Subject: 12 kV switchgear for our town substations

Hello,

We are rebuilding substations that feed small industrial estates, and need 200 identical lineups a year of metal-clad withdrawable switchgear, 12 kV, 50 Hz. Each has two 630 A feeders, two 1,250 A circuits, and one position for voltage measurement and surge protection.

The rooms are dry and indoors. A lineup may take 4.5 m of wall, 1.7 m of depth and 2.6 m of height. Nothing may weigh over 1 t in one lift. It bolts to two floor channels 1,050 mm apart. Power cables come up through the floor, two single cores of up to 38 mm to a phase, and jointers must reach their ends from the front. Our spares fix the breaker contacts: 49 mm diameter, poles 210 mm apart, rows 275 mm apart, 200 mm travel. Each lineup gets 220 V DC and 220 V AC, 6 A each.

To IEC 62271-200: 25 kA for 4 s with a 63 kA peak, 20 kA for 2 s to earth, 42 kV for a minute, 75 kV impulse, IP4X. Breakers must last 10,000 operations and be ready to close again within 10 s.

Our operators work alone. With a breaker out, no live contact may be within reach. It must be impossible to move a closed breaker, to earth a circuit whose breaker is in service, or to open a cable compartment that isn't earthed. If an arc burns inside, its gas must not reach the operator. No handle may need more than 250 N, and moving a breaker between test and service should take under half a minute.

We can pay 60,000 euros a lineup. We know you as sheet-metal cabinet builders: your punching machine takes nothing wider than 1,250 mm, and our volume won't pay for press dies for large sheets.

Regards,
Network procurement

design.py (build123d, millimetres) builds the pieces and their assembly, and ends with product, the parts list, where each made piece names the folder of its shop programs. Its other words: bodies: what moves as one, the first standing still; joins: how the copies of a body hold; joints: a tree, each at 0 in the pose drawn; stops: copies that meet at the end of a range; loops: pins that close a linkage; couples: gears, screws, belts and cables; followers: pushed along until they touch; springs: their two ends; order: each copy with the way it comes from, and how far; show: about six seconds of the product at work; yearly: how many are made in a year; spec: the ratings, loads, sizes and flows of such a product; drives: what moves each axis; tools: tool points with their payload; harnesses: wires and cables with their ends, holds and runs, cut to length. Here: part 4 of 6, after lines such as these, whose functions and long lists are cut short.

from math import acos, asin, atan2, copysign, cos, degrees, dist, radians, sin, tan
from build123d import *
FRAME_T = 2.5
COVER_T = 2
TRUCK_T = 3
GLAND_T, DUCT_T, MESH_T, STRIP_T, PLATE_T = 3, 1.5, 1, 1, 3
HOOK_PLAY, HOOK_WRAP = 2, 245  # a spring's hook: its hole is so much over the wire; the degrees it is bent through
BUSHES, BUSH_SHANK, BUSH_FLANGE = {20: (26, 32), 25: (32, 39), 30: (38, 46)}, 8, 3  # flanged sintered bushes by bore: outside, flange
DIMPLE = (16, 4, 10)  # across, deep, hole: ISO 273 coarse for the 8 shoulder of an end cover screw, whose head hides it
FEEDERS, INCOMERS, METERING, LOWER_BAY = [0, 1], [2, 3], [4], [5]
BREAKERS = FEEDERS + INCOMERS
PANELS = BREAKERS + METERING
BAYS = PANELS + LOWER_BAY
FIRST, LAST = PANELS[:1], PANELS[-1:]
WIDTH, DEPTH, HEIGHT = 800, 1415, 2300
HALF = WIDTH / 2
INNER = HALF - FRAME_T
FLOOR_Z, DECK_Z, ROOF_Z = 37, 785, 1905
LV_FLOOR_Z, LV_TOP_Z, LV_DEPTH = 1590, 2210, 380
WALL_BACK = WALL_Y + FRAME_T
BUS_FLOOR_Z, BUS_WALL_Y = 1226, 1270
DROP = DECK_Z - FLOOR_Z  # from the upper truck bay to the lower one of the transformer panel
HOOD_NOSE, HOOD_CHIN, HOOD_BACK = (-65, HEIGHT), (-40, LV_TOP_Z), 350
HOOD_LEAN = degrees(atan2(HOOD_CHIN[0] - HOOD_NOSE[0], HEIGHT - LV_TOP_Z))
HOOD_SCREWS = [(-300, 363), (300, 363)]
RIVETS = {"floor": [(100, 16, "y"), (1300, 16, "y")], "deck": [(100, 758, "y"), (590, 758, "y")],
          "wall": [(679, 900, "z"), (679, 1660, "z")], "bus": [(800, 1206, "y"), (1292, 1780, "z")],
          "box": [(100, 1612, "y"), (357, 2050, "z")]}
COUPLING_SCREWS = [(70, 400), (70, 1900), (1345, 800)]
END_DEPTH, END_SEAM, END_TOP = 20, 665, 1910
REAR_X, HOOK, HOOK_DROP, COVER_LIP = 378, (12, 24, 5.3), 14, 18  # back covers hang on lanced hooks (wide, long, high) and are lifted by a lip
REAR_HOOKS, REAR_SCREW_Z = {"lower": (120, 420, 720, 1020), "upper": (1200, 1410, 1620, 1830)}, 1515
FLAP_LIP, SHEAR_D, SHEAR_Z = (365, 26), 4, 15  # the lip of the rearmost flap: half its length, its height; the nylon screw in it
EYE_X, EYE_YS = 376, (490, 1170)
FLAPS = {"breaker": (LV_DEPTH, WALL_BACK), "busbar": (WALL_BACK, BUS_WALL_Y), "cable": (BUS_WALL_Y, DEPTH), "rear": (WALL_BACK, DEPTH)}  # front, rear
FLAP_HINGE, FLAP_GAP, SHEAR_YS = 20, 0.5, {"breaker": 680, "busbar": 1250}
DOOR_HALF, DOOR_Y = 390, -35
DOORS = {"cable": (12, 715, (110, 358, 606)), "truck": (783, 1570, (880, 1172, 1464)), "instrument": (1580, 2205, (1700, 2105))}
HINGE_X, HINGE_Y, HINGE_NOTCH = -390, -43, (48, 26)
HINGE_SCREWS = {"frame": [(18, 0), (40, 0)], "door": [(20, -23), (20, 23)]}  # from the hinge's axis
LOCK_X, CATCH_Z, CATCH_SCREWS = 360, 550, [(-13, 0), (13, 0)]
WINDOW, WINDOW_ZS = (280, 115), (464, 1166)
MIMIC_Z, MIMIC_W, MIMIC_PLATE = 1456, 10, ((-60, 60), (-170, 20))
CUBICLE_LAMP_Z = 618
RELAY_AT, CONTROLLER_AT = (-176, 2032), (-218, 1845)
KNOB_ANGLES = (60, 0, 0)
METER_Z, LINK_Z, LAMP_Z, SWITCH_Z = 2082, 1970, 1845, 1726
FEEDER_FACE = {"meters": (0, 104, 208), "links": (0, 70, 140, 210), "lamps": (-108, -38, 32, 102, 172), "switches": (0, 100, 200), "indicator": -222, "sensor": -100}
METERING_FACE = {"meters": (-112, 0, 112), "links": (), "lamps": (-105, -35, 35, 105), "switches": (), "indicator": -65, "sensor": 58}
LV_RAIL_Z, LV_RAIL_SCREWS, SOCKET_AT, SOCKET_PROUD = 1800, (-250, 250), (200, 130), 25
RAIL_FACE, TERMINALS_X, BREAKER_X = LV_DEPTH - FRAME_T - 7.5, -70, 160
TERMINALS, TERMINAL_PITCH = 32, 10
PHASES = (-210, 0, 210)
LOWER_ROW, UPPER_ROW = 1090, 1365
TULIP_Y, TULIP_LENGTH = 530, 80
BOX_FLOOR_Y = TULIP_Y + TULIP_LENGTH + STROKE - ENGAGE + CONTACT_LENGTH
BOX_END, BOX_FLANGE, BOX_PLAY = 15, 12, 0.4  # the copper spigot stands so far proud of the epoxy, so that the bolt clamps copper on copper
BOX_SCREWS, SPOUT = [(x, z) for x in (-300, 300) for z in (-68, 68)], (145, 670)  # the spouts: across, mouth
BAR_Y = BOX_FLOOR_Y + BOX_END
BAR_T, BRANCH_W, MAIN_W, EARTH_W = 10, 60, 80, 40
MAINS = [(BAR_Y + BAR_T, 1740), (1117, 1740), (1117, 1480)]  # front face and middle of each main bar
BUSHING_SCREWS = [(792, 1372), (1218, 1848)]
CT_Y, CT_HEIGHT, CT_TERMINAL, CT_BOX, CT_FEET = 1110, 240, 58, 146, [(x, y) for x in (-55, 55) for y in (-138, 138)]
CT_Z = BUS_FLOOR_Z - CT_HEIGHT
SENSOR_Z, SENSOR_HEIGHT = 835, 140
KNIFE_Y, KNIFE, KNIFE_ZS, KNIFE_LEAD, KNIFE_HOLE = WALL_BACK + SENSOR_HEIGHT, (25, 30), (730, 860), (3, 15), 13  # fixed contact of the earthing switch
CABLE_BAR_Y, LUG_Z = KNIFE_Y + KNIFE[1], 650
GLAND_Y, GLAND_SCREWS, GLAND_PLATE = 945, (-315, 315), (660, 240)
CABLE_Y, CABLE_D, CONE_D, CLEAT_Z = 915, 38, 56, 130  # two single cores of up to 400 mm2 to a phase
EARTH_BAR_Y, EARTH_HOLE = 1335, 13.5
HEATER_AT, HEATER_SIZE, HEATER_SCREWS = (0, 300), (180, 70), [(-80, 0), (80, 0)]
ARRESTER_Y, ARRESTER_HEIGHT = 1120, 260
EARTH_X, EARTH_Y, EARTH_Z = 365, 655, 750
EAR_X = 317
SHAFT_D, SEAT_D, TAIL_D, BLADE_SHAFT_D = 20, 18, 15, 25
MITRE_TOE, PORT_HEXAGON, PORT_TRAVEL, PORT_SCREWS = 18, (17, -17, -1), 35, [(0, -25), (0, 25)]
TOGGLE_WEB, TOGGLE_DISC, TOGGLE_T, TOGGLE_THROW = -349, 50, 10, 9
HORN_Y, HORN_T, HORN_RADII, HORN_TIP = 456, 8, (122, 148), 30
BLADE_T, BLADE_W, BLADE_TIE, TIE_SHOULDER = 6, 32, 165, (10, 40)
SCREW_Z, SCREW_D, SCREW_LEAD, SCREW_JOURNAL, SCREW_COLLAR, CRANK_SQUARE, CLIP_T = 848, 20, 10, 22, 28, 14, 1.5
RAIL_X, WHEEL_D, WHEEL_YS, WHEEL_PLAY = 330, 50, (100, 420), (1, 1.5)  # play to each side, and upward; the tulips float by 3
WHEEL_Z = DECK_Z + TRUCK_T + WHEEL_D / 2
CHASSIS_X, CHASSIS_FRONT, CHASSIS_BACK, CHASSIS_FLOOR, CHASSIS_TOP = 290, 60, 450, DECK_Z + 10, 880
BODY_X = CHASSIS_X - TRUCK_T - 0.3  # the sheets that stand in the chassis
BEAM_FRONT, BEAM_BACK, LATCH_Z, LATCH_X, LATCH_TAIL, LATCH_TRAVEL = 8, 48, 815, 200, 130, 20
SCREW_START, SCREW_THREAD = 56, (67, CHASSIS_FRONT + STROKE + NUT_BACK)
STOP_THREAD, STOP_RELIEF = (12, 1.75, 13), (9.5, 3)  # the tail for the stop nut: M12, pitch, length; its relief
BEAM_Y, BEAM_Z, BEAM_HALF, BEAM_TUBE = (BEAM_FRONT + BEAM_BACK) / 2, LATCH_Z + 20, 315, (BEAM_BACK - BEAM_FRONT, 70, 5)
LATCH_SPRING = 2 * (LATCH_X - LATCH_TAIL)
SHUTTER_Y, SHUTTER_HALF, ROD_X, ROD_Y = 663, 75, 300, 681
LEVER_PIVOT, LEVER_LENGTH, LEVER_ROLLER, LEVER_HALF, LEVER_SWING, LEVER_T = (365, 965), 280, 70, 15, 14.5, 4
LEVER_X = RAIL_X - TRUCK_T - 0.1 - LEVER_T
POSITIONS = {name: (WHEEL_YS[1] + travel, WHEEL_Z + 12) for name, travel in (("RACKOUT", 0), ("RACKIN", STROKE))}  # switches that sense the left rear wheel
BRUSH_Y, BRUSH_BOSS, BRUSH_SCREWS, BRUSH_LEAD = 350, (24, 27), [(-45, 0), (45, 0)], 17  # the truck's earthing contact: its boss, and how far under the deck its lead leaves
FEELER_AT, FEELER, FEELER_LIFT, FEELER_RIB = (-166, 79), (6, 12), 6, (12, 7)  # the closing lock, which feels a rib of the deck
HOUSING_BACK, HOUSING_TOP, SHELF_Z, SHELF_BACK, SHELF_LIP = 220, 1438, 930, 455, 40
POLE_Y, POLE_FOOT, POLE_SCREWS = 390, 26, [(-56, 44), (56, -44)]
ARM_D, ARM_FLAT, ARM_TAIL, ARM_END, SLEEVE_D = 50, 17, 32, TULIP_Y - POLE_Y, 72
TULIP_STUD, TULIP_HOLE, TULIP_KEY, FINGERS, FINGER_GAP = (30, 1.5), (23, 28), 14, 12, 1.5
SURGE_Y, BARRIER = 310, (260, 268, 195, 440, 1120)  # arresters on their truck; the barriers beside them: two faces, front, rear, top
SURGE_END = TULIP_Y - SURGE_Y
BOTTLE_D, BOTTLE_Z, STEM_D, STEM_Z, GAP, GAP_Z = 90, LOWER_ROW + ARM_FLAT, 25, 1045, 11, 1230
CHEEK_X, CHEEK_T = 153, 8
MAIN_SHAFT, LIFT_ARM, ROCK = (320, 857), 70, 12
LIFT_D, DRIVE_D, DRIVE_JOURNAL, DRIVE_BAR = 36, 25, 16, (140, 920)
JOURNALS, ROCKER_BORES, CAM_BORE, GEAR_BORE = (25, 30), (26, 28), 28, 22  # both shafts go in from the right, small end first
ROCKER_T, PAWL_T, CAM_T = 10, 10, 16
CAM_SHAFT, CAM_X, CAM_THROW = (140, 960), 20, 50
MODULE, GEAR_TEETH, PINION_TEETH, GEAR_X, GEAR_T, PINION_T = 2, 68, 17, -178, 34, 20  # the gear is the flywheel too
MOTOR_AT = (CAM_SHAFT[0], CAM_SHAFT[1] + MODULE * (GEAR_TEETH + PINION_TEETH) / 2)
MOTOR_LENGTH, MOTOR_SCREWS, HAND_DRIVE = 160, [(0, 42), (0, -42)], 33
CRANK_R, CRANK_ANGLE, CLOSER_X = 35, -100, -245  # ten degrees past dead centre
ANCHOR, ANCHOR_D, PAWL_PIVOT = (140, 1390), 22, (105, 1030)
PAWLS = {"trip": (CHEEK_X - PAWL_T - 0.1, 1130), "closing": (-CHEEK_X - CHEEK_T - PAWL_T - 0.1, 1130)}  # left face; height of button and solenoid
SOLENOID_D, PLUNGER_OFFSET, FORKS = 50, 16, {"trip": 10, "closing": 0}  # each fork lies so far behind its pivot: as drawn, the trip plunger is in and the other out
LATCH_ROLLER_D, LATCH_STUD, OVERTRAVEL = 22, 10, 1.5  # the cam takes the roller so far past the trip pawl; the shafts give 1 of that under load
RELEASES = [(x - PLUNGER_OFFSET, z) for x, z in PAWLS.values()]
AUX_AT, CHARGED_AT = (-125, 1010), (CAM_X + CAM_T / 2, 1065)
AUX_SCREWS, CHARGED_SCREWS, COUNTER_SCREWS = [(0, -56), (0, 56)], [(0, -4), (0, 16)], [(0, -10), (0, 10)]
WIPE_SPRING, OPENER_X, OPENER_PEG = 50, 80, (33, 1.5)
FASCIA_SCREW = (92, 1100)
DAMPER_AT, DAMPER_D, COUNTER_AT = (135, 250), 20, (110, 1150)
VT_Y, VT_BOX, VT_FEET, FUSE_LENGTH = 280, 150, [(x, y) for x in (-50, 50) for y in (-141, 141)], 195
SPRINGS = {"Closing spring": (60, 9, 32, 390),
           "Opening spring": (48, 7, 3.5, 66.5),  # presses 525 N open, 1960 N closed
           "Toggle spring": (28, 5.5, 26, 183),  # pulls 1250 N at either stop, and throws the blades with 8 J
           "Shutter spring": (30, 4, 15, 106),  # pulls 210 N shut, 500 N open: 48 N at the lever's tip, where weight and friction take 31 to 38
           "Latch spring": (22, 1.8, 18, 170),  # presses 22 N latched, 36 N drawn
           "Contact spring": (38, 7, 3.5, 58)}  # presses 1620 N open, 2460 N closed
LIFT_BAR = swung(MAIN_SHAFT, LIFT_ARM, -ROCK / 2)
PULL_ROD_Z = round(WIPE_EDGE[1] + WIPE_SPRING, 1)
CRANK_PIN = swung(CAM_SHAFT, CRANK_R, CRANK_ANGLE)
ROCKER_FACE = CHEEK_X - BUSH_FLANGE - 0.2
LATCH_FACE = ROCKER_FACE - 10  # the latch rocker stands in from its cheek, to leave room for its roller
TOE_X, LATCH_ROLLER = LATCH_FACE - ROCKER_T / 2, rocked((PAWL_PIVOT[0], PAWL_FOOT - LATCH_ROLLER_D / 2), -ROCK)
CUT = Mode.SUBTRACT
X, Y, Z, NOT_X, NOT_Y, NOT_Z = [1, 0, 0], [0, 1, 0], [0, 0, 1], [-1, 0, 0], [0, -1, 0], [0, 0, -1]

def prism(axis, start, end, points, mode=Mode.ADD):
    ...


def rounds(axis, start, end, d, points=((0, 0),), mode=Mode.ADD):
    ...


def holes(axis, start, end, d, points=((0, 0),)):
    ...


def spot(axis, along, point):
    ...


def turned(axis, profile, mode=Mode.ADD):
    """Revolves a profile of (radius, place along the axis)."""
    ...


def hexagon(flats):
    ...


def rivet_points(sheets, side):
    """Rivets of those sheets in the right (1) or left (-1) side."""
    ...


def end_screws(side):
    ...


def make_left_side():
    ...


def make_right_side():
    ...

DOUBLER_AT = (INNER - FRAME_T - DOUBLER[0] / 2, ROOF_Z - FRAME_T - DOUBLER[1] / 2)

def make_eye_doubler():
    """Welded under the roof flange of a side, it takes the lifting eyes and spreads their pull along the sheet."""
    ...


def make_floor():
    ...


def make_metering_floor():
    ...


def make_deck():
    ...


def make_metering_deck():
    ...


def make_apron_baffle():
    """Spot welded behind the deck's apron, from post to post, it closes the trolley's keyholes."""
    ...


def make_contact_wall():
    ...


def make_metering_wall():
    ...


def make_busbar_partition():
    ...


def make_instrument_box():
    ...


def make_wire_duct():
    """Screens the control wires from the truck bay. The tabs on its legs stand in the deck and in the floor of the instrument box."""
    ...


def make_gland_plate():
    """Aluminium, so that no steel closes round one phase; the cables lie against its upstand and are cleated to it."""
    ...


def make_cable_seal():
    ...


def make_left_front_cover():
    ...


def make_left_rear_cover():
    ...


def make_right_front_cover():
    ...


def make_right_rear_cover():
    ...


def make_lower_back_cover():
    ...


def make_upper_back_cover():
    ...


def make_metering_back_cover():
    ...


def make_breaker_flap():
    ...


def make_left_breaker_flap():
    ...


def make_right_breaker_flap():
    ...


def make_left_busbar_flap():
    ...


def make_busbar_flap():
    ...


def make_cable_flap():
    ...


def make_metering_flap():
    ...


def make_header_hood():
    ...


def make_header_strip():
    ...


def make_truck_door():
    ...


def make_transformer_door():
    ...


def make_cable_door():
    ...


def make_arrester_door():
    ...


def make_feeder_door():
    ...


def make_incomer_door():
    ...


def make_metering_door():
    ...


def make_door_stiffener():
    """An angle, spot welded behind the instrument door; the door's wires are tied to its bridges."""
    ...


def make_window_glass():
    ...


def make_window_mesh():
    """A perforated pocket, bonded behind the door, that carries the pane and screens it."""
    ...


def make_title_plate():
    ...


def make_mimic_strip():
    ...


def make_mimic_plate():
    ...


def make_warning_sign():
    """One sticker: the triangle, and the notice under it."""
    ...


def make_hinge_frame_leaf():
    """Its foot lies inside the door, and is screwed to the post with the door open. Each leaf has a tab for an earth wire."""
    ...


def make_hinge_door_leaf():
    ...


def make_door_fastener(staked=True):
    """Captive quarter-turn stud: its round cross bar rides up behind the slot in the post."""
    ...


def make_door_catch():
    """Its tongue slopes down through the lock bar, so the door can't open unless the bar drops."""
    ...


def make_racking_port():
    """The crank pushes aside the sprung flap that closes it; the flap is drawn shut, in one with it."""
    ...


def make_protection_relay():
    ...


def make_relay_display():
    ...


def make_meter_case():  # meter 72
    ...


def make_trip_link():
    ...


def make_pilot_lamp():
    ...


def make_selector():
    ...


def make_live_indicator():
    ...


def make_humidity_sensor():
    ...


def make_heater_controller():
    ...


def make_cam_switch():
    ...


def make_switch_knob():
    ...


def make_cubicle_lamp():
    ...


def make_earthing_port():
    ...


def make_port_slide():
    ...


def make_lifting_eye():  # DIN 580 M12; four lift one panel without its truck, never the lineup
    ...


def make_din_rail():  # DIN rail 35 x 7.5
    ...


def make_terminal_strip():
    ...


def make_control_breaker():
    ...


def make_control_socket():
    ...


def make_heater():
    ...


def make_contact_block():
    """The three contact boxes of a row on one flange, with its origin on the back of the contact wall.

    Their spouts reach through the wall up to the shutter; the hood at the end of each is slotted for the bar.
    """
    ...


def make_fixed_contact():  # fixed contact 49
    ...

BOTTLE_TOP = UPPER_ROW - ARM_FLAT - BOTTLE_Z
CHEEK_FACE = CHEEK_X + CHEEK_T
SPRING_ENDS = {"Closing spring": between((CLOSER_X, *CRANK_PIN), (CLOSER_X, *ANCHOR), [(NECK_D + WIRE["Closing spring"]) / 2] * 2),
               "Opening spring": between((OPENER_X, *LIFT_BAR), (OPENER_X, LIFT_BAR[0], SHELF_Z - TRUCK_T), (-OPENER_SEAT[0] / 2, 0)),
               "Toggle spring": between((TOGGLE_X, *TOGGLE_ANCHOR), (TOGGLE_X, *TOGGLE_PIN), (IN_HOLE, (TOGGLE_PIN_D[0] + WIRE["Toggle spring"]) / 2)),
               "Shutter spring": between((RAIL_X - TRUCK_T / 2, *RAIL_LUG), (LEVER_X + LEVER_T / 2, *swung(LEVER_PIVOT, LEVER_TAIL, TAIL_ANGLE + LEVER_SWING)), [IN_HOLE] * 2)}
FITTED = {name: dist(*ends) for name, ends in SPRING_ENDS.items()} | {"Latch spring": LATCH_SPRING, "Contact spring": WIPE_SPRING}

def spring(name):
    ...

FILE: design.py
def hooked_spring(name):
    """Each hook is drawn up to the middle of its wire."""
    (outer, wire), length = SPRINGS[name][:2], FITTED[name]
    radius, neck = (outer - wire) / 2 - 0.1, outer - 1.5 * wire
    with BuildPart() as part:
        with BuildLine(Plane.XZ) as centre:
            Line((radius, outer), (radius, radius))
            CenterArc((0, radius), radius, 0, -HOOK_WRAP)
        with BuildSketch(Plane((radius, 0, outer))):
            Circle(wire / 2)
        sweep(path=centre.wire())
        split(bisect_by=Plane.XY)
        mirror(about=Plane.XY.offset(length / 2))
        turned("Z", [(outer / 2, neck), (outer / 2, length - neck), (outer / 2 - wire, length - neck), (outer / 2 - wire, neck)])
    return part.part


def make_closing_spring():
    return hooked_spring("Closing spring")


def make_opening_spring():
    return spring("Opening spring")


def make_toggle_spring():
    return hooked_spring("Toggle spring")


def make_shutter_spring():
    return hooked_spring("Shutter spring")


def make_latch_spring():
    return spring("Latch spring")


def make_contact_spring():
    return spring("Contact spring")


# Standard fasteners

HEX_HEADS = {4: (7, 2.8), 6: (10, 4), 8: (13, 5.3), 10: (16, 6.4), 12: (18, 7.5), 16: (24, 10)}
WASHERS = {8: (22, 2, 1.25), 12: (29, 3, 1.75), 16: (39, 4, 2)}  # across, thick, pitch of the screw


def hex_bolt(d, length):
    with BuildPart() as part:
        prism("Z", 0, HEX_HEADS[d][1], hexagon(HEX_HEADS[d][0]))
        rounds("Z", -length, 0, d)
    return part.part


def washer_bolt(d, length):
    """Its origin is under the captive washer, which is drawn pressed flat."""
    across, thick, _ = WASHERS[d]
    with BuildPart() as part:
        prism("Z", thick, thick + HEX_HEADS[d][1], hexagon(HEX_HEADS[d][0]))
        rounds("Z", 0, thick, across)
        rounds("Z", thick - length, 0, d)
    return part.part


def make_end_cover_screw():  # ISO 7379: its shoulder seats on the side, so that it can't dish the cover
    with BuildPart() as part:
        shoulder = END_DEPTH - DIMPLE[1]
        turned("Z", [(0, -11), (3, -11), (3, 0), (4, 0), (4, shoulder), (6.5, shoulder), (6.5, shoulder + 5.5), (0, shoulder + 5.5)])
        prism("Z", shoulder + 2, shoulder + 5.5, hexagon(4), CUT)
    return part.part


def hex_nut(d, height):
    with BuildPart() as part:
        prism("Z", 0, height, hexagon(HEX_HEADS[d][0]))
        holes("Z", 0, height, d)
    return part.part


def button_screw(d, length):
    with BuildPart() as part:
        rim, high = {5: 4.75, 6: 5.25}[d], 0.55 * d
        turned("Z", [(0, -length), (d / 2, -length), (d / 2, 0), (rim, 0), (rim, 0.6), (0.45 * d, high), (0, high)])
        prism("Z", high - 2, high, hexagon(d - 2), CUT)
    return part.part


def shoulder_screw(shoulder, thread):
    with BuildPart() as part:
        turned("Z", [(0, -thread), (4, -thread), (4, 0), (5, 0), (5, shoulder), (8, shoulder), (8, shoulder + 5), (0, shoulder + 5)])
        prism("Z", shoulder + 1.5, shoulder + 5, hexagon(5), CUT)
    return part.part


def make_frame_rivet():
    with BuildPart() as part:
        grip = 2 * FRAME_T
        turned("Z", [(0, 3.6), (2.5, 3), (5.25, 0), (3, 0), (3, -grip), (5.25, -grip), (2.5, -grip - 3), (0, -grip - 3.6)])
    return part.part


# Layout

ORIGINS = [(HALF + WIDTH * unit, 0, 0) for unit in PANELS] + [(HALF + WIDTH * unit, 0, -DROP) for unit in METERING]
HERE = [Pos()]
DOWN, FRONT, REAR, RIGHT, LEFT = Rot(180, 0, 0), Rot(90, 0, 0), Rot(-90, 0, 0), Rot(0, 90, 0), Rot(0, -90, 0)  # the way a head faces
OUTWARD, SIDES = {-1: LEFT, 1: RIGHT}, (-1, 1)
HINGE_ZS = [z for door in DOORS.values() for z in door[2]]


def face_of(unit):
    return METERING_FACE if unit in METERING else FEEDER_FACE


def on_door(xs, z):
    return [Pos(x, DOOR_Y, z) for x in xs]


def rows_of(unit):
    return (LOWER_ROW, LOWER_ROW - DROP) if unit in METERING else (LOWER_ROW, UPPER_ROW)


def flaps_of(unit):
    return ("breaker", "rear") if unit in METERING else ("breaker", "busbar", "cable")


def earth_top(unit):
    """The top of the earth bar at a panel's bolt; in all but the end panels two lengths lap there."""
    return FLOOR_Z + BAR_T * (1 if unit in FIRST + LAST else 2)


def sides_of(unit):
    """The sides of a bay that have a shutter lever."""
    return SIDES if unit in BREAKERS else (1,)


def ends_of(unit):
    return [side for side, end in ((-1, FIRST), (1, LAST)) if unit in end]


def signs(unit, z, end_z):
    return on_door([0], z) + [Pos(side * (HALF + END_DEPTH), 745, end_z) * Rot(0, 0, 90 * side) for side in ends_of(unit) if side < 0]


def lever(side):
    return Pos(side * LEVER_X, *LEVER_PIVOT) * Rot(side * LEVER_SWING, 0, 0)


def spanning(name):
    start, end = map(Vector, SPRING_ENDS[name])
    pin = Vector(Y if name == "Shutter spring" else X)  # the hooks lie square to it
    return [Plane(start, x_dir=pin.cross(end - start), z_dir=end - start).location]


def poles(z, y=POLE_Y):
    return [Pos(x, y, z) for x in PHASES]


def in_housing(*points):
    return [Pos(x, HOUSING_BACK - TRUCK_T, z) for x, z in points]


def made(material, finish, **more):
    return {"material": material, "finish": finish, **more}


def bought(name, material=None, finish=None, **more):
    return {"bought": name, **({"material": material, "finish": finish} if material else {}), **more}


def thread(male, d, pitch, axis, start, end, points=((0, 0),)):
    return [{"male": male, "d": d, "pitch": pitch, "from": spot(axis, start, p), "to": spot(axis, end, p)} for p in points]


def bush(bore):
    return bought(f"flanged bush {bore} x {BUSHES[bore][0]} x {BUSH_SHANK + BUSH_FLANGE}", "sintered bronze", "bronze")


def sprung_bolt(d, length):
    return bought(f"hexagon screw M{d}x{length} 8.8 with captive conical washer", "bolt steel 23MnB4", "zinc steel", threads=thread(True, d, WASHERS[d][2], "Z", 0, WASHERS[d][1] - length))


GREY, BLACK, RESIN, CHROMATE = "#d6d8d9 paint", "#17181c plastic", "#8e2f1c plastic", "zinc steel"
GALVANISED, PAINTED, PLATED = made("galvanised steel DX51D", "zinc steel"), made("steel DC01", GREY), made("mild steel S235", CHROMATE)
SHAFTING, HARDENED, COPPER, EPOXY = made("steel C45", CHROMATE), made("alloy steel 42CrMo4", "blackened steel"), made("copper ETP", "copper"), made("cast epoxy", RESIN)
HINGE, RELAY, METER = "cabinet hinge 62 with four M6 screws and earthing tabs", "protection relay 220 V DC 10 W, with anti-pump closing circuit", "panel meter 72, 5 A or 100 V"
CAM_SWITCH, CONTROL_SWITCH, PORT = "rotary cam switch 10 A with detents", "rotary cam switch 10 A with spring return to centre", "operating port with padlock slide and two M6 screws"
BOTTLE, MOTOR = "vacuum interrupter 12 kV 1250 A 25 kA", "gear motor 220 V DC 80 W, 25 N m at 16 rpm, with case-hardened pinion, freewheel and hand crank shaft"
SOLENOID = "pull solenoid 220 V DC 200 W short duty, with 70 N return spring and cross pin"
LIMIT_SWITCH = "limit switch with adjustable roller lever, 220 V DC 2 A, changeover"
SCREW_M6, BOLT_M8, BOLT_M12 = bought("ISO4017 M6x12"), sprung_bolt(8, 20), sprung_bolt(12, 30)
LIVE_BAR = made("copper ETP", "#c4562a plastic")
TULIP_SEATS = {end: thread(False, *TULIP_STUD, "Y", end, end - TULIP_HOLE[0]) for end in (ARM_END, SURGE_END)}

# Each piece: what it is, the units that have it, and its places in a unit
LAYOUT = {
    "Left side": (GALVANISED, PANELS, HERE),
    "Right side": (GALVANISED, PANELS, HERE),
    "Eye doubler": (made("mild steel S235", GREY), PANELS, [Pos(0, 0, 2 * DOUBLER_AT[1]) * Rot(0, 180, 0), Pos()]),
    "Floor": (GALVANISED, BREAKERS, HERE),
    "Metering floor": (GALVANISED, METERING, HERE),
    "Deck": (GALVANISED, BREAKERS, HERE),
    "Metering deck": (GALVANISED, METERING, HERE),
    "Apron baffle": (GALVANISED, PANELS, HERE),
    "Contact wall": (GALVANISED, BREAKERS, HERE),
    "Metering wall": (GALVANISED, METERING, HERE),
    "Busbar partition": (GALVANISED, BREAKERS, HERE),
    "Instrument box": (GALVANISED, PANELS, HERE),
    "Wire duct": (GALVANISED, PANELS, HERE),
    "Frame rivet": (bought("RIVET 6x5"), PANELS, lambda u: [Pos(s * HALF, *p) * OUTWARD[s] for s in SIDES for p in rivet_points([n for n in RIVETS if n != "bus" or u in BREAKERS], s)]),
    "Coupling screw": (SCREW_M6, PANELS[1:], [Pos(-INNER, *p) * RIGHT for p in COUPLING_SCREWS]),
    "Gland plate": (made("aluminium 5052-H32", "aluminium"), BREAKERS, [Pos(0, GLAND_Y, FLOOR_Z)]),
    "Cable seal": (made("rubber EPDM", "black rubber"), BREAKERS, [Pos(0, CABLE_Y, FLOOR_Z + GLAND_T)]),
    "Gland plate screw": (BOLT_M8, BREAKERS, [Pos(x, GLAND_Y, FLOOR_Z + GLAND_T) for x in GLAND_SCREWS]),
    "Left front cover": (PAINTED, FIRST, [Pos(-HALF, 0, 0)]),
    "Left rear cover": (PAINTED, FIRST, [Pos(-HALF, 0, 0)]),
    "Right front cover": (PAINTED, LAST, [Pos(HALF, 0, 0)]),
    "Right rear cover": (PAINTED, LAST, [Pos(HALF, 0, 0)]),
    "End cover screw": (bought("shoulder screw ISO 7379 8 x 16, M6", "stainless steel 304", "stainless steel", threads=thread(True, 6, 1, "Z", 0, -11)), PANELS,
                        lambda u: [Pos(s * HALF, *p) * OUTWARD[s] for s in ends_of(u) for p in end_screws(s)]),
    "Lower back cover": (PAINTED, BREAKERS, [Pos(0, DEPTH, 0)]),
    "Upper back cover": (PAINTED, BREAKERS, [Pos(0, DEPTH, 0)]),
    "Metering back cover": (PAINTED, METERING, [Pos(0, DEPTH, 0)]),
    "Back cover screw": (SCREW_M6, PANELS, [Pos(s * REAR_X, DEPTH + FRAME_T, REAR_SCREW_Z) * REAR for s in SIDES]),
    "Breaker flap": (GALVANISED, PANELS[1:-1], [Pos(0, 0, ROOF_Z)]),
    "Left breaker flap": (GALVANISED, FIRST, [Pos(0, 0, ROOF_Z)]),
    "Right breaker flap": (GALVANISED, LAST, [Pos(0, 0, ROOF_Z)]),
    "Left busbar flap": (GALVANISED, FIRST, [Pos(0, 0, ROOF_Z)]),
    "Busbar flap": (GALVANISED, BREAKERS[1:], [Pos(0, 0, ROOF_Z)]),
    "Cable flap": (GALVANISED, BREAKERS, [Pos(0, 0, ROOF_Z)]),
    "Metering flap": (GALVANISED, METERING, [Pos(0, 0, ROOF_Z)]),
    "Flap screw": (SCREW_M6, PANELS, lambda u: [Pos(s * EYE_X, FLAPS[f][0] + FLAP_HINGE, ROOF_Z + COVER_T) for f in flaps_of(u) for s in SIDES]),
    "Shear screw": (bought("ISO4017 M4x10", "PA6", "white plastic"), PANELS,
                    lambda u: [Pos(0, SHEAR_YS[f], ROOF_Z + COVER_T) for f in flaps_of(u)[:-1]] + [Pos(0, DEPTH + FRAME_T, ROOF_Z + SHEAR_Z) * REAR]),
    "Lifting eye": (bought("DIN 580 eye bolt M12", "mild steel S235", "brass", threads=thread(True, 12, 1.75, "Z", 0, -20)), PANELS,
                    lambda u: [Pos(s * EYE_X, y, ROOF_Z) for s in ends_of(u) for y in EYE_YS]),
    "Header hood": (PAINTED, PANELS, HERE),
    "Header strip": (made("aluminium 5052-H32", "#d8232a paint"), PANELS, [Pos(0, *HOOD_CHIN) * Rot(HOOD_LEAN, 0, 0)]),
    "Hood screw": (SCREW_M6, PANELS, [Pos(*p, LV_TOP_Z + COVER_T) for p in HOOD_SCREWS]),

    "Truck door": (PAINTED, BREAKERS, HERE),
    "Transformer door": (PAINTED, METERING, HERE),
    "Cable door": (PAINTED, BREAKERS, HERE),
    "Arrester door": (PAINTED, METERING, HERE),
    "Feeder door": (PAINTED, FEEDERS, HERE),
    "Incomer door": (PAINTED, INCOMERS, HERE),
    "Metering door": (PAINTED, METERING, HERE),
    "Door stiffener": (PAINTED, PANELS, HERE),
    "Hinge frame leaf": (bought(HINGE, "zinc", "#1b1d2b paint", threads=thread(True, 6, 1, "Y", -HINGE_Y, 4 - HINGE_Y, HINGE_SCREWS["frame"])), PANELS, [Pos(HINGE_X, HINGE_Y, z) for z in HINGE_ZS]),
    "Hinge door leaf": (bought(HINGE, "zinc", "#1b1d2b paint", threads=thread(True, 6, 1, "Y", DOOR_Y - HINGE_Y, DOOR_Y - HINGE_Y + 4, HINGE_SCREWS["door"])), PANELS, [Pos(HINGE_X, HINGE_Y, z) for z in HINGE_ZS]),
    "Door fastener": (made("zinc", "#17181c paint", set=True), PANELS, [Pos(LOCK_X, DOOR_Y, z) for z in HINGE_ZS]),
    "Door catch": (bought("door interlock tongue with two M5 screws", "steel C45", "#55585a paint", threads=thread(True, 5, 0.8, "Y", 0, 4, CATCH_SCREWS)), BREAKERS, on_door([LOCK_X], CATCH_Z)),
    "Window glass": (bought("laminated safety glass 310 x 145 x 6", "glass", "clear"), PANELS, [Pos(0, DOOR_Y + FRAME_T, z) for z in WINDOW_ZS]),
    "Window mesh": (made("steel DC01", "#20282c paint"), PANELS, [Pos(0, DOOR_Y + FRAME_T, z) for z in WINDOW_ZS]),
    "Title plate": (made("acrylic", "#1e2038 plastic"), PANELS, on_door([0], DOORS["truck"][1])),
    "Mimic strip": (made("acrylic", "#d8232a plastic"), PANELS, on_door([0], MIMIC_Z)),
    "Mimic plate": (made("acrylic", "#eeeeef plastic"), PANELS, on_door([0], MIMIC_Z)),
    "Warning sign": (bought("self-adhesive warning sign 124 x 170", "PVC", "#e6cf35 plastic"), PANELS, lambda u: signs(u, 988, 1230)),
    "Racking port": (bought("snap-in crank port 60 with sprung flap", "PA6", BLACK), BAYS, on_door([0], SCREW_Z)),
    "Cubicle lamp": (bought("cubicle lamp 220 V 5 W with switch", "PC", BLACK, grams=180), PANELS, on_door([0], CUBICLE_LAMP_Z)),
    "Protection relay": (bought(RELAY, "PC", "#aebfc6 plastic", grams=2000), BREAKERS, on_door(RELAY_AT[:1], RELAY_AT[1])),
    "Relay display": (bought(RELAY, "PC", "#1c2220 plastic", grams=20), BREAKERS, on_door(RELAY_AT[:1], RELAY_AT[1])),
    "Meter case": (bought(METER, "PC", "#e8eaf2 plastic", grams=195), PANELS, lambda u: on_door(face_of(u)["meters"], METER_Z)),
    "Trip link": (bought("isolating link 10 A", "PC", "#dedbd2 plastic", grams=40), BREAKERS, on_door(FEEDER_FACE["links"], LINK_Z)),
    "Amber lamp": (bought("LED pilot lamp 22 amber 220 V 1 W", "PC", "#dfae45 plastic", grams=25), PANELS, lambda u: on_door(face_of(u)["lamps"][:-2], LAMP_Z)),
    "Green lamp": (bought("LED pilot lamp 22 green 220 V 1 W", "PC", "#1f9a6c plastic", grams=25), BREAKERS, on_door(FEEDER_FACE["lamps"][3:4], LAMP_Z)),
    "Red lamp": (bought("LED pilot lamp 22 red 220 V 1 W", "PC", "#b02030 plastic", grams=25), BREAKERS, on_door(FEEDER_FACE["lamps"][4:], LAMP_Z)),
    "Selector": (bought("selector switch 22, 10 A", "PC", "#e4e4e4 plastic", grams=50), METERING, on_door(METERING_FACE["lamps"][2:], LAMP_Z)),
    "Live indicator": (bought("live line indicator 220 V 2 W", "PC", "#85878a plastic", grams=270), PANELS, lambda u: on_door([face_of(u)["indicator"]], SWITCH_Z)),
    "Humidity sensor": (bought("humidity sensor", "ABS", "#c2c2c2 plastic", grams=40), PANELS, lambda u: on_door([face_of(u)["sensor"]], SWITCH_Z)),
    "Heater controller": (bought("heater controller 96 x 48, 220 V 3 W", "PC", BLACK, grams=250), INCOMERS, on_door(CONTROLLER_AT[:1], CONTROLLER_AT[1])),
    "Cam switch": (bought(CAM_SWITCH, "PC", "#9a9c9e plastic", grams=150), BREAKERS, on_door(FEEDER_FACE["switches"][::2], SWITCH_Z)),
    "Switch knob": (bought(CAM_SWITCH, "PC", BLACK, grams=15), BREAKERS, [p * Rot(0, a, 0) for p, a in zip(on_door(FEEDER_FACE["switches"], SWITCH_Z), KNOB_ANGLES)][::2]),
    "Control switch": (bought(CONTROL_SWITCH, "PC", "#9a9c9e plastic", grams=150), BREAKERS, on_door(FEEDER_FACE["switches"][1:2], SWITCH_Z)),
    "Control knob": (bought(CONTROL_SWITCH, "PC", BLACK, grams=15), BREAKERS, on_door(FEEDER_FACE["switches"][1:2], SWITCH_Z)),
    "Earthing port": (bought(PORT, "zinc", "#17181c paint", threads=thread(True, 6, 1, "Y", 0, FRAME_T, PORT_SCREWS)), BREAKERS, [Pos(EARTH_X, 0, EARTH_Z)]),
    "Port slide": (bought(PORT, "steel DC01", "brass"), BREAKERS, [Pos(EARTH_X, 0, EARTH_Z)]),

    "DIN rail": (bought("DIN rail 35 x 7.5 x 550", "steel DC01", "zinc steel"), PANELS, [Pos(0, LV_DEPTH - FRAME_T, LV_RAIL_Z)]),
    "DIN rail screw": (bought("ISO7380 M5x8"), PANELS, [Pos(x, LV_DEPTH - FRAME_T - 1, LV_RAIL_Z) * FRONT for x in LV_RAIL_SCREWS]),

    "Terminal strip": (bought(f"rail terminal block {TERMINALS}-way 4 mm2", "PA6", "grey plastic", grams=450), PANELS, [Pos(TERMINALS_X, RAIL_FACE, LV_RAIL_Z)]),
    "Control breaker": (bought("miniature circuit breakers 6 A, four poles", "PA6", "white plastic", grams=450), PANELS, [Pos(BREAKER_X, RAIL_FACE, LV_RAIL_Z)]),
    "Control socket": (bought("58-pin control socket", "PA6", BLACK, grams=300), PANELS, [Pos(*SOCKET_AT, LV_FLOOR_Z) * FRONT]),
    "Heater": (bought("PTC cabinet heater 220 V 100 W", "aluminium 6063-T6", "aluminium", threads=thread(True, 6, 1, "Z", 0, -6, HEATER_SCREWS)), INCOMERS, [Pos(*HEATER_AT, FLOOR_Z)]),

    "Contact block": (EPOXY, PANELS, lambda u: [Pos(0, WALL_BACK, z) for z in rows_of(u)]),
    "Contact box screw": (BOLT_M8, PANELS, lambda u: [Pos(x, WALL_BACK + BOX_FLANGE, row + z) * REAR for row in rows_of(u) for x, z in BOX_SCREWS]),
    "Fixed contact": (made("copper ETP", "silver"), PANELS, lambda u: [Pos(x, BOX_FLOOR_Y, z) for z in rows_of(u) for x in PHASES]),
    "Contact bolt": (sprung_bolt(16, 35), PANELS, lambda u: [Pos(x, BAR_Y + BAR_T, z) * REAR for z in rows_of(u) for x in PHASES]),
    **{f"Branch {phase}": (LIVE_BAR, BREAKERS, [Pos(x, 0, 0)]) for phase, x in zip("ABC", PHASES)},
    **{f"Dropper {phase}": (LIVE_BAR, METERING, [Pos(x, 0, 0)]) for phase, x in zip("ABC", PHASES)},
    "Main busbar": (LIVE_BAR, PANELS[:-1], [Pos(x, *main) for x, main in zip(PHASES, MAINS)]),
    "Busbar bolt": (sprung_bolt(16, 55), PANELS, lambda u: [Pos(x, y + BAR_T * (u not in LAST), z) * REAR for x, (y, z) in zip(PHASES, MAINS)]),
    "Busbar nut": (bought("ISO4032 M16"), PANELS, lambda u: [Pos(x, y - BAR_T * (1 if u in FIRST else 2), z) * FRONT for x, (y, z) in zip(PHASES, MAINS)]),
    "Wall bushing": (EPOXY, PANELS[:-1], [Pos(INNER, 0, 0)]),
    "Bushing screw": (bought("ISO4017 M6x20"), PANELS[:-1], [Pos(INNER - BOX_FLANGE, *p) * LEFT for p in BUSHING_SCREWS]),
    "Current transformer": (bought("cast resin current transformer 12 kV 1250/5 A", "cast epoxy", RESIN, grams=23000, threads=thread(True, 8, 1.25, "Z", 0, 7, CT_FEET)
                                   + thread(False, 12, 1.75, "Z", -CT_HEIGHT, 20 - CT_HEIGHT, [(0, -CT_TERMINAL), (0, CT_TERMINAL)])), BREAKERS, [Pos(x, CT_Y, BUS_FLOOR_Z) for x in PHASES]),
    "Link bar": (LIVE_BAR, BREAKERS, [Pos(x, 0, 0) for x in PHASES]),
    "Cable bar": (LIVE_BAR, BREAKERS, [Pos(x, 0, 0) for x in PHASES]),
    "Terminal bolt": (BOLT_M12, BREAKERS, [Pos(x, CT_Y + s * CT_TERMINAL, CT_Z - BAR_T) * DOWN for s in SIDES for x in PHASES]),
    "Sensor insulator": (bought("capacitive post insulator 12 kV 80 x 140", "cast epoxy", RESIN, threads=thread(True, 12, 1, "Y", 0, -5) + thread(False, 12, 1.75, "Y", SENSOR_HEIGHT, SENSOR_HEIGHT - 20)),
                         BREAKERS, [Pos(x, WALL_BACK, SENSOR_Z) for x in PHASES]),
    "Earthing contact": (made("copper ETP", "silver"), BREAKERS, [Pos(x, KNIFE_Y, 0) for x in PHASES]),
    "Insulator bolt": (sprung_bolt(12, 60), BREAKERS, [Pos(x, CABLE_BAR_Y + BAR_T, SENSOR_Z) * REAR for x in PHASES]),
    "Cable arrester": (bought("metal oxide arrester 17 / 45 kV with insulated lead", "silicone HTV", "#7d8288 plastic", grams=1800, threads=thread(True, 8, 1.25, "Z", 0, -10)),
                       FEEDERS, [Pos(x, ARRESTER_Y, FLOOR_Z) for x in PHASES]),
    "Earth bar": (COPPER, FIRST, [Pos(0, EARTH_BAR_Y, FLOOR_Z)]),
    "Earth link": (COPPER, PANELS[1:-1], [Pos(0, EARTH_BAR_Y, FLOOR_Z)]),
    "Earth screw": (sprung_bolt(12, 45), PANELS, lambda u: [Pos(0, EARTH_BAR_Y, earth_top(u))]),
    "Earth nut": (bought("weld nut DIN 929 M12", "mild steel S235", "steel", threads=thread(False, 12, 1.75, "Z", 0, 10)), PANELS, [Pos(0, EARTH_BAR_Y, FLOOR_Z - FRAME_T) * DOWN]),

    "Blade shaft": (PLATED, BREAKERS, [Pos(0, EARTH_Y, EARTH_Z)]),
    "Earthing blade": (made("copper CuCr1Zr", "silver"), BREAKERS, [Pos(x, EARTH_Y, EARTH_Z) for x in PHASES]),
    "Blade link": (COPPER, BREAKERS, [Pos(x / 2, EARTH_Y, EARTH_Z) for x in PHASES[::2]]),
    "Blade spacer": (COPPER, BREAKERS, [Pos(x, EARTH_Y, EARTH_Z) for x in PHASES]),
    "Blade tie": (bought("shoulder screw ISO 7379 10 x 40, M8, with disc springs 20 x 10.2", "alloy steel 42CrMo4", "zinc steel", threads=thread(True, 8, 1.25, "X", 0, -BLADE_T)), BREAKERS,
                  [Pos(x - KNIFE[0] / 2, EARTH_Y, EARTH_Z - BLADE_TIE) for x in PHASES]),
    "Blade shaft bush": (bush(SHAFT_D), BREAKERS, [Pos(s * EAR_X, EARTH_Y, EARTH_Z) * OUTWARD[s] for s in SIDES]),
    "Mitre gear": (bought("mitre gear module 2.5, 20 teeth, case-hardened", "case-hardening steel 16MnCr5", "blackened steel"), BREAKERS,
                   [Plane((EARTH_X, EARTH_Y, EARTH_Z), x_dir=across, z_dir=along).location for across, along in (((0, -1, 0), (-1, 0, 0)), ((-1, 0, 0), (0, 1, 0)))]),
    "Toggle crank": (SHAFTING, BREAKERS, [Pos(TOGGLE_WEB, EARTH_Y, EARTH_Z)]),
    "Operating shaft": (SHAFTING, BREAKERS, [Pos(EARTH_X, 0, EARTH_Z)]),
    "Interlock horn": (PLATED, BREAKERS, [Pos(EARTH_X, HORN_Y, EARTH_Z)]),
    "Lock bar": (GALVANISED, BREAKERS, HERE),

    "Left rail": (GALVANISED, BAYS, HERE),
    "Right rail": (GALVANISED, BAYS, HERE),
    "Position switch": (bought("inductive position switch M12x1, two-wire 220 V DC", "PA6", BLACK, grams=40, threads=thread(True, 12, 1, "X", 0, TRUCK_T - 0.5)),
                        BREAKERS, [Pos(-RAIL_X, *place) for place in POSITIONS.values()]),
    "Truck earth": (bought("sliding earthing contact 20 kA, eight sprung fingers, with lead and two M8 screws", "copper CuCr1Zr", "silver", threads=thread(True, 8, 1.25, "Z", 0, -5, BRUSH_SCREWS)),
                    BAYS, [Pos(0, BRUSH_Y, DECK_Z)]),
    "Upper shutter": (GALVANISED, BREAKERS, HERE),
    "Lower shutter": (GALVANISED, BAYS, HERE),
    "Guide rod": (made("stainless steel 304", "stainless steel"), BREAKERS, [Pos(s * ROD_X, ROD_Y, DECK_Z) for s in SIDES]),
    "Long guide rod": (made("stainless steel 304", "stainless steel"), METERING, [Pos(s * ROD_X, ROD_Y, FLOOR_Z) for s in SIDES]),
    "Left lever": (PLATED, BREAKERS, [lever(-1)]),
    "Right lever": (PLATED, BAYS, [lever(1)]),
    "Lever pivot": (bought("shoulder screw 10 x 4.2, M8x1", "steel C45", "blackened steel", threads=thread(True, 8, 1, "Z", 0, -4)), BAYS,
                    lambda u: [Pos(s * (RAIL_X - TRUCK_T), *LEVER_PIVOT) * OUTWARD[-s] for s in sides_of(u)]),
    "Lever roller": (bought("stud track roller 16, M8x1", "steel C45", "steel", threads=thread(True, 8, 1, "Z", 0, -LEVER_T)), BAYS,
                     lambda u: [lever(s) * Pos(0, LEVER_ROLLER, 0) * OUTWARD[-s] for s in sides_of(u)]),

    "Chassis": (PLATED, BAYS, HERE),
    "Truck wheel": (bought("stud track roller 50, M10x1", "steel C45", "steel", threads=thread(True, 10, 1, "Z", -2, -8)), BAYS, [Pos(s * CHASSIS_X, y, WHEEL_Z) * OUTWARD[s] for s in SIDES for y in WHEEL_YS]),
    "Crossbeam": (PLATED | {"set": True}, BAYS, HERE),
    "Beam latch": (PLATED, BAYS, [Pos(s * LATCH_X, BEAM_Y, LATCH_Z) * Rot(0, 90 - 90 * s, 0) for s in SIDES]),
    "Latch keeper": (PLATED, BAYS, HERE),
    "Racking screw": (SHAFTING, BAYS, [Pos(0, 0, SCREW_Z)]),
    "Screw clip": (bought("DIN6799 15"), BAYS, [Pos(0, BEAM_BACK + 0.05, SCREW_Z) * REAR]),
    "Stop nut": (bought("serrated flange nut DIN 6923 M12", "bolt steel 23MnB4", "zinc steel", threads=thread(False, *STOP_THREAD[:2], "Z", 0, 12)), BAYS, [Pos(0, SCREW_THREAD[1], SCREW_Z) * REAR]),
    "Racking nut": (made("bronze CuSn12", "bronze"), BAYS, [Pos(0, CHASSIS_FRONT, SCREW_Z)]),
    "Carrier frame": (PAINTED, METERING + LOWER_BAY, HERE),
    "Voltage transformer": (bought("cast resin voltage transformer 10 kV / 100 V with fuse tube", "cast epoxy", RESIN, grams=27000,
                                   threads=thread(False, 30, 1.5, "Y", TULIP_Y - VT_Y, TULIP_Y - VT_Y - 20, [(0, LOWER_ROW - CHASSIS_TOP)]) + thread(True, 6, 1, "Z", 0, -8, VT_FEET)),
                            METERING, [Pos(x, VT_Y, CHASSIS_TOP) for x in PHASES]),
    "Transformer fuse": (bought("fuse 12 kV 0.5 A 25 x 195", "porcelain", "white plastic", grams=200), METERING, [Pos(x, TULIP_Y - 20, LOWER_ROW) for x in PHASES]),
    "Surge arrester": (bought("metal oxide arrester 17 / 45 kV", "cast epoxy", "#7d8288 plastic", grams=1500, threads=thread(True, 12, 1, "Z", 0, -8)
                              + thread(True, 16, 2, "Z", LOWER_ROW - ARM_FLAT - CHASSIS_TOP, LOWER_ROW - CHASSIS_TOP)), LOWER_BAY, poles(CHASSIS_TOP, SURGE_Y)),
    "Tulip": (bought("tulip contact 49, 1250 A, self-aligning, with four garter springs", "copper ETP", "silver", threads=thread(True, *TULIP_STUD, "Y", -3, -20)), BAYS,
              lambda u: [Pos(x, TULIP_Y, z) for z in (rows_of(u) if u in BREAKERS else [LOWER_ROW]) for x in PHASES]),
    "Upper arm": (COPPER | {"threads": TULIP_SEATS[ARM_END]}, BREAKERS, poles(UPPER_ROW)),
    "Lower arm": (COPPER | {"threads": TULIP_SEATS[ARM_END]}, BREAKERS, poles(LOWER_ROW)),
    "Arrester arm": (COPPER | {"threads": TULIP_SEATS[SURGE_END]}, LOWER_BAY, poles(LOWER_ROW, SURGE_Y)),
    "Arm sleeve": (EPOXY, LOWER_BAY, [Pos(0, SURGE_Y, LOWER_ROW)]),
    "Pole casting": (EPOXY, BREAKERS, poles(SHELF_Z)),
    "Pole screw": (sprung_bolt(8, 35), BREAKERS, [Pos(x + u, POLE_Y + v, SHELF_Z + POLE_FOOT) for x in PHASES for u, v in POLE_SCREWS]),
    "Interrupter bottle": (bought(BOTTLE, "ceramic Al2O3", "white plastic", grams=2300, threads=thread(True, 16, 2, "Z", BOTTLE_TOP, BOTTLE_TOP + 18)), BREAKERS, poles(BOTTLE_Z)),
    "Moving contact": (bought(BOTTLE, "copper", "copper", threads=thread(True, 12, 1.75, "Z", 0, -18)), BREAKERS, poles(STEM_Z)),
    "Pull rod": (made("G10 laminate", "#b8402a plastic"), BREAKERS, poles(PULL_ROD_Z)),
    "Wipe bolt": (bought("shoulder screw ISO 7379 16 x 90, M12, with saddle washer", "alloy steel 42CrMo4", "blackened steel", threads=thread(True, 12, 1.75, "Z", 0, 18)), BREAKERS, poles(PULL_ROD_Z)),

    "Mechanism housing": (PAINTED, BREAKERS, HERE),
    "Pole shelf": (PAINTED, BREAKERS, HERE),
    "Breaker fascia": (made("steel DC01", "#8fa3ad paint"), BREAKERS, HERE),
    "Fascia screw": (bought("ISO7380 M6x8"), BREAKERS, [Pos(s * (BODY_X + COVER_T), *FASCIA_SCREW) * OUTWARD[s] for s in SIDES]),
    "Motor cheek": (made("mild steel S235", GREY), BREAKERS, [Pos(-CHEEK_X - CHEEK_T, 0, 0)]),
    "Trip cheek": (made("mild steel S235", GREY), BREAKERS, [Pos(CHEEK_X, 0, 0)]),
    "Mechanism bush": (bush(JOURNALS[0]), BREAKERS, [Pos(-CHEEK_X, *p) * RIGHT for p in (MAIN_SHAFT, CAM_SHAFT)]),
    "Large bush": (bush(JOURNALS[1]), BREAKERS, [Pos(CHEEK_FACE, *MAIN_SHAFT) * RIGHT, Pos(CHEEK_X, *CAM_SHAFT) * LEFT]),
    "Main shaft": (SHAFTING, BREAKERS, [Pos(0, *MAIN_SHAFT)]),
    "Flag rocker": (made("structural steel S355", CHROMATE), BREAKERS, [Pos(-ROCKER_FACE, 0, 0)]),
    "Latch rocker": (made("structural steel S355", CHROMATE), BREAKERS, [Pos(LATCH_FACE - ROCKER_T, 0, 0)]),
    "Latch roller": (bought("stud track roller 22, M10x1", "bearing steel 100Cr6", "steel", threads=thread(True, LATCH_STUD, 1, "Z", 0, -ROCKER_T)), BREAKERS, [Pos(LATCH_FACE, *LATCH_ROLLER) * RIGHT]),
    "Lifting bar": (made("structural steel S355", CHROMATE), BREAKERS, [Pos(0, *LIFT_BAR) * Rot(-ROCK / 2, 0, 0)]),
    "Drive bar": (HARDENED, BREAKERS, [Pos(0, *DRIVE_BAR)]),
    "Cam shaft": (SHAFTING, BREAKERS, [Pos(0, *CAM_SHAFT)]),
    "Closing cam": (HARDENED, BREAKERS, [Pos(CAM_X, *CAM_SHAFT)]),
    "Charging gear": (made("alloy steel 42CrMo4", CHROMATE), BREAKERS, [Pos(GEAR_X, *CAM_SHAFT)]),
    "Crank pin": (bought("grooved pin DIN 1469 20 x 80", "steel C45", "steel"), BREAKERS, [Pos(GEAR_X, *CRANK_PIN) * LEFT]),
    "Stop pin": (bought("grooved pin ISO 8745 10 x 50, hardened and tempered", "alloy steel 42CrMo4", "steel"), BREAKERS, [Pos(GEAR_X - GEAR_T, CAM_SHAFT[0] - CRANK_R, CAM_SHAFT[1]) * RIGHT]),
    "Anchor bar": (SHAFTING, BREAKERS, [Pos(0, *ANCHOR)]),
    "Trip pawl": (HARDENED, BREAKERS, [Pos(PAWLS["trip"][0], *PAWL_PIVOT)]),
    "Closing pawl": (HARDENED, BREAKERS, [Pos(PAWLS["closing"][0], *PAWL_PIVOT)]),
    "Closing lock": (PLATED, BREAKERS, [Pos(*FEELER_AT)]),
    "Pawl pivot": (bought("shoulder screw 10 x 10.2, M8, class 12.9", "alloy steel 42CrMo4", "blackened steel", threads=thread(True, 8, 1.25, "Z", 0, -CHEEK_T)), BREAKERS,
                   [Pos(x, *PAWL_PIVOT) * LEFT for x in (CHEEK_X, -CHEEK_X - CHEEK_T)]),
    "Charging motor": (bought(MOTOR, "steel C45", "black paint", grams=2200, threads=thread(True, 6, 1, "X", 0, -CHEEK_T, MOTOR_SCREWS)), BREAKERS, [Pos(-CHEEK_X, *MOTOR_AT)]),
    "Motor pinion": (bought(MOTOR, "case-hardening steel 16MnCr5", "steel", grams=160), BREAKERS, [Pos(-CHEEK_X, *MOTOR_AT)]),
    "Release solenoid": (bought(SOLENOID, "steel C45", "black paint", grams=850, threads=thread(True, 8, 1.25, "Y", 0, 6)), BREAKERS, in_housing(*RELEASES)),
    "Solenoid plunger": (bought(SOLENOID, "steel C45", "steel", grams=150), BREAKERS, [place * Pos(0, fork, 0) for place, fork in zip(in_housing(*RELEASES), FORKS.values())]),
    "Auxiliary switch": (bought("auxiliary switch 8-way 10 A", "PA6", BLACK, grams=400, threads=thread(True, 5, 0.8, "Y", 0, 6, AUX_SCREWS)), BREAKERS, in_housing(AUX_AT)),
    "Charge switch": (bought(LIMIT_SWITCH, "PA6", BLACK, grams=60, threads=thread(True, 5, 0.8, "Y", 0, 6, CHARGED_SCREWS)), BREAKERS, in_housing(CHARGED_AT)),
    "Charge lever": (bought(LIMIT_SWITCH, "steel DC01", "steel", grams=15), BREAKERS, in_housing(CHARGED_AT)),
    "Opening damper": (bought("oil damper M20x1, stroke 12, 40 J", "steel C45", "blackened steel", grams=160, threads=thread(True, DAMPER_D, 1, "Z", 0, -TRUCK_T)), BREAKERS, [Pos(*DAMPER_AT, SHELF_Z)]),
    "Operation counter": (bought("position flag with stroke counter, five digits", "PA6", BLACK, grams=120, threads=thread(True, 6, 1, "X", 0, -CHEEK_T, COUNTER_SCREWS)), BREAKERS, [Pos(-CHEEK_X, *COUNTER_AT)]),
    **{name: (made("spring steel", "blackened steel"), BAYS if name == "Shutter spring" else BREAKERS, spanning(name)) for name in SPRING_ENDS},
    "Latch spring": (made("spring steel", "blackened steel"), BAYS, [Pos(-LATCH_SPRING / 2, BEAM_Y, LATCH_Z) * RIGHT]),
    "Contact spring": (made("spring steel", "blackened steel"), BREAKERS, poles(PULL_ROD_Z - WIPE_SPRING)),
}
PLACES = {name: [(unit, Pos(*ORIGINS[unit]) * place) for unit in units for place in (places(unit) if callable(places) else places)] for name, (_, units, places) in LAYOUT.items()}


def laid(name, piece):
    return [place * piece for _, place in PLACES[name]]


if __name__ == "__main__":
    assembly = Compound(children=[
        *laid("Left side", make_left_side()),  # Left side
        *laid("Right side", make_right_side()),  # Right side
        *laid("Eye doubler", make_eye_doubler()),  # Eye doubler
        *laid("Floor", make_floor()),  # Floor
        *laid("Metering floor", make_metering_floor()),  # Metering floor
        *laid("Deck", make_deck()),  # Deck
        *laid("Metering deck", make_metering_deck()),  # Metering deck
        *laid("Apron baffle", make_apron_baffle()),  # Apron baffle
        *laid("Contact wall", make_contact_wall()),  # Contact wall
        *laid("Metering wall", make_metering_wall()),  # Metering wall
        *laid("Busbar partition", make_busbar_partition()),  # Busbar partition
        *laid("Instrument box", make_instrument_box()),  # Instrument box
        *laid("Wire duct", make_wire_duct()),  # Wire duct
        *laid("Frame rivet", make_frame_rivet()),  # Frame rivet
        *laid("Coupling screw", hex_bolt(6, 12)),  # Coupling screw
        *laid("Gland plate", make_gland_plate()),  # Gland plate
        *laid("Cable seal", make_cable_seal()),  # Cable seal
        *laid("Gland plate screw", washer_bolt(8, 20)),  # Gland plate screw
        *laid("Left front cover", make_left_front_cover()),  # Left front cover
        *laid("Left rear cover", make_left_rear_cover()),  # Left rear cover
        *laid("Right front cover", make_right_front_cover()),  # Right front cover
        *laid("Right rear cover", make_right_rear_cover()),  # Right rear cover
        *laid("End cover screw", make_end_cover_screw()),  # End cover screw
        *laid("Lower back cover", make_lower_back_cover()),  # Lower back cover
        *laid("Upper back cover", make_upper_back_cover()),  # Upper back cover
        *laid("Metering back cover", make_metering_back_cover()),  # Metering back cover
        *laid("Back cover screw", hex_bolt(6, 12)),  # Back cover screw
        *laid("Breaker flap", make_breaker_flap()),  # Breaker flap
        *laid("Left breaker flap", make_left_breaker_flap()),  # Left breaker flap
        *laid("Right breaker flap", make_right_breaker_flap()),  # Right breaker flap
        *laid("Left busbar flap", make_left_busbar_flap()),  # Left busbar flap
        *laid("Busbar flap", make_busbar_flap()),  # Busbar flap
        *laid("Cable flap", make_cable_flap()),  # Cable flap
        *laid("Metering flap", make_metering_flap()),  # Metering flap
        *laid("Flap screw", hex_bolt(6, 12)),  # Flap screw
        *laid("Shear screw", hex_bolt(SHEAR_D, 10)),  # Shear screw
        *laid("Lifting eye", make_lifting_eye()),  # Lifting eye
        *laid("Header hood", make_header_hood()),  # Header hood
        *laid("Header strip", make_header_strip()),  # Header strip
        *laid("Hood screw", hex_bolt(6, 12)),  # Hood screw
        *laid("Truck door", make_truck_door()),  # Truck door
        *laid("Transformer door", make_transformer_door()),  # Transformer door
        *laid("Cable door", make_cable_door()),  # Cable door
        *laid("Arrester door", make_arrester_door()),  # Arrester door
        *laid("Feeder door", make_feeder_door()),  # Feeder door
        *laid("Incomer door", make_incomer_door()),  # Incomer door
        *laid("Metering door", make_metering_door()),  # Metering door
        *laid("Door stiffener", make_door_stiffener()),  # Door stiffener
        *laid("Hinge frame leaf", make_hinge_frame_leaf()),  # Hinge frame leaf
        *laid("Hinge door leaf", make_hinge_door_leaf()),  # Hinge door leaf
        *laid("Door fastener", make_door_fastener()),  # Door fastener
        *laid("Door catch", make_door_catch()),  # Door catch
        *laid("Window glass", make_window_glass()),  # Window glass
        *laid("Window mesh", make_window_mesh()),  # Window mesh
        *laid("Title plate", make_title_plate()),  # Title plate
        *laid("Mimic strip", make_mimic_strip()),  # Mimic strip
        *laid("Mimic plate", make_mimic_plate()),  # Mimic plate
        *laid("Warning sign", make_warning_sign()),  # Warning sign
        *laid("Racking port", make_racking_port()),  # Racking port
        *laid("Cubicle lamp", make_cubicle_lamp()),  # Cubicle lamp
        *laid("Protection relay", make_protection_relay()),  # Protection relay
        *laid("Relay display", make_relay_display()),  # Relay display
        *laid("Meter case", make_meter_case()),  # Meter case
        *laid("Trip link", make_trip_link()),  # Trip link
        *laid("Amber lamp", make_pilot_lamp()),  # Amber lamp
        *laid("Green lamp", make_pilot_lamp()),  # Green lamp
        *laid("Red lamp", make_pilot_lamp()),  # Red lamp
        *laid("Selector", make_selector()),  # Selector
        *laid("Live indicator", make_live_indicator()),  # Live indicator
        *laid("Humidity sensor", make_humidity_sensor()),  # Humidity sensor
        *laid("Heater controller", make_heater_controller()),  # Heater controller
        *laid("Cam switch", make_cam_switch()),  # Cam switch
        *laid("Switch knob", make_switch_knob()),  # Switch knob
        *laid("Control switch", make_cam_switch()),  # Control switch
        *laid("Control knob", make_switch_knob()),  # Control knob
        *laid("Earthing port", make_earthing_port()),  # Earthing port
        *laid("Port slide", make_port_slide()),  # Port slide
        *laid("DIN rail", make_din_rail()),  # DIN rail
        *laid("DIN rail screw", button_screw(5, 8)),  # DIN rail screw
        *laid("Terminal strip", make_terminal_strip()),  # Terminal strip
        *laid("Control breaker", make_control_breaker()),  # Control breaker
        *laid("Control socket", make_control_socket()),  # Control socket
        *laid("Heater", make_heater()),  # Heater
        *laid("Contact block", make_contact_block()),  # Contact block
        *laid("Contact box screw", washer_bolt(8, 20)),  # Contact box screw
        *laid("Fixed contact", make_fixed_contact()),  # Fixed contact
        *laid("Contact bolt", washer_bolt(16, 35)),  # Contact bolt
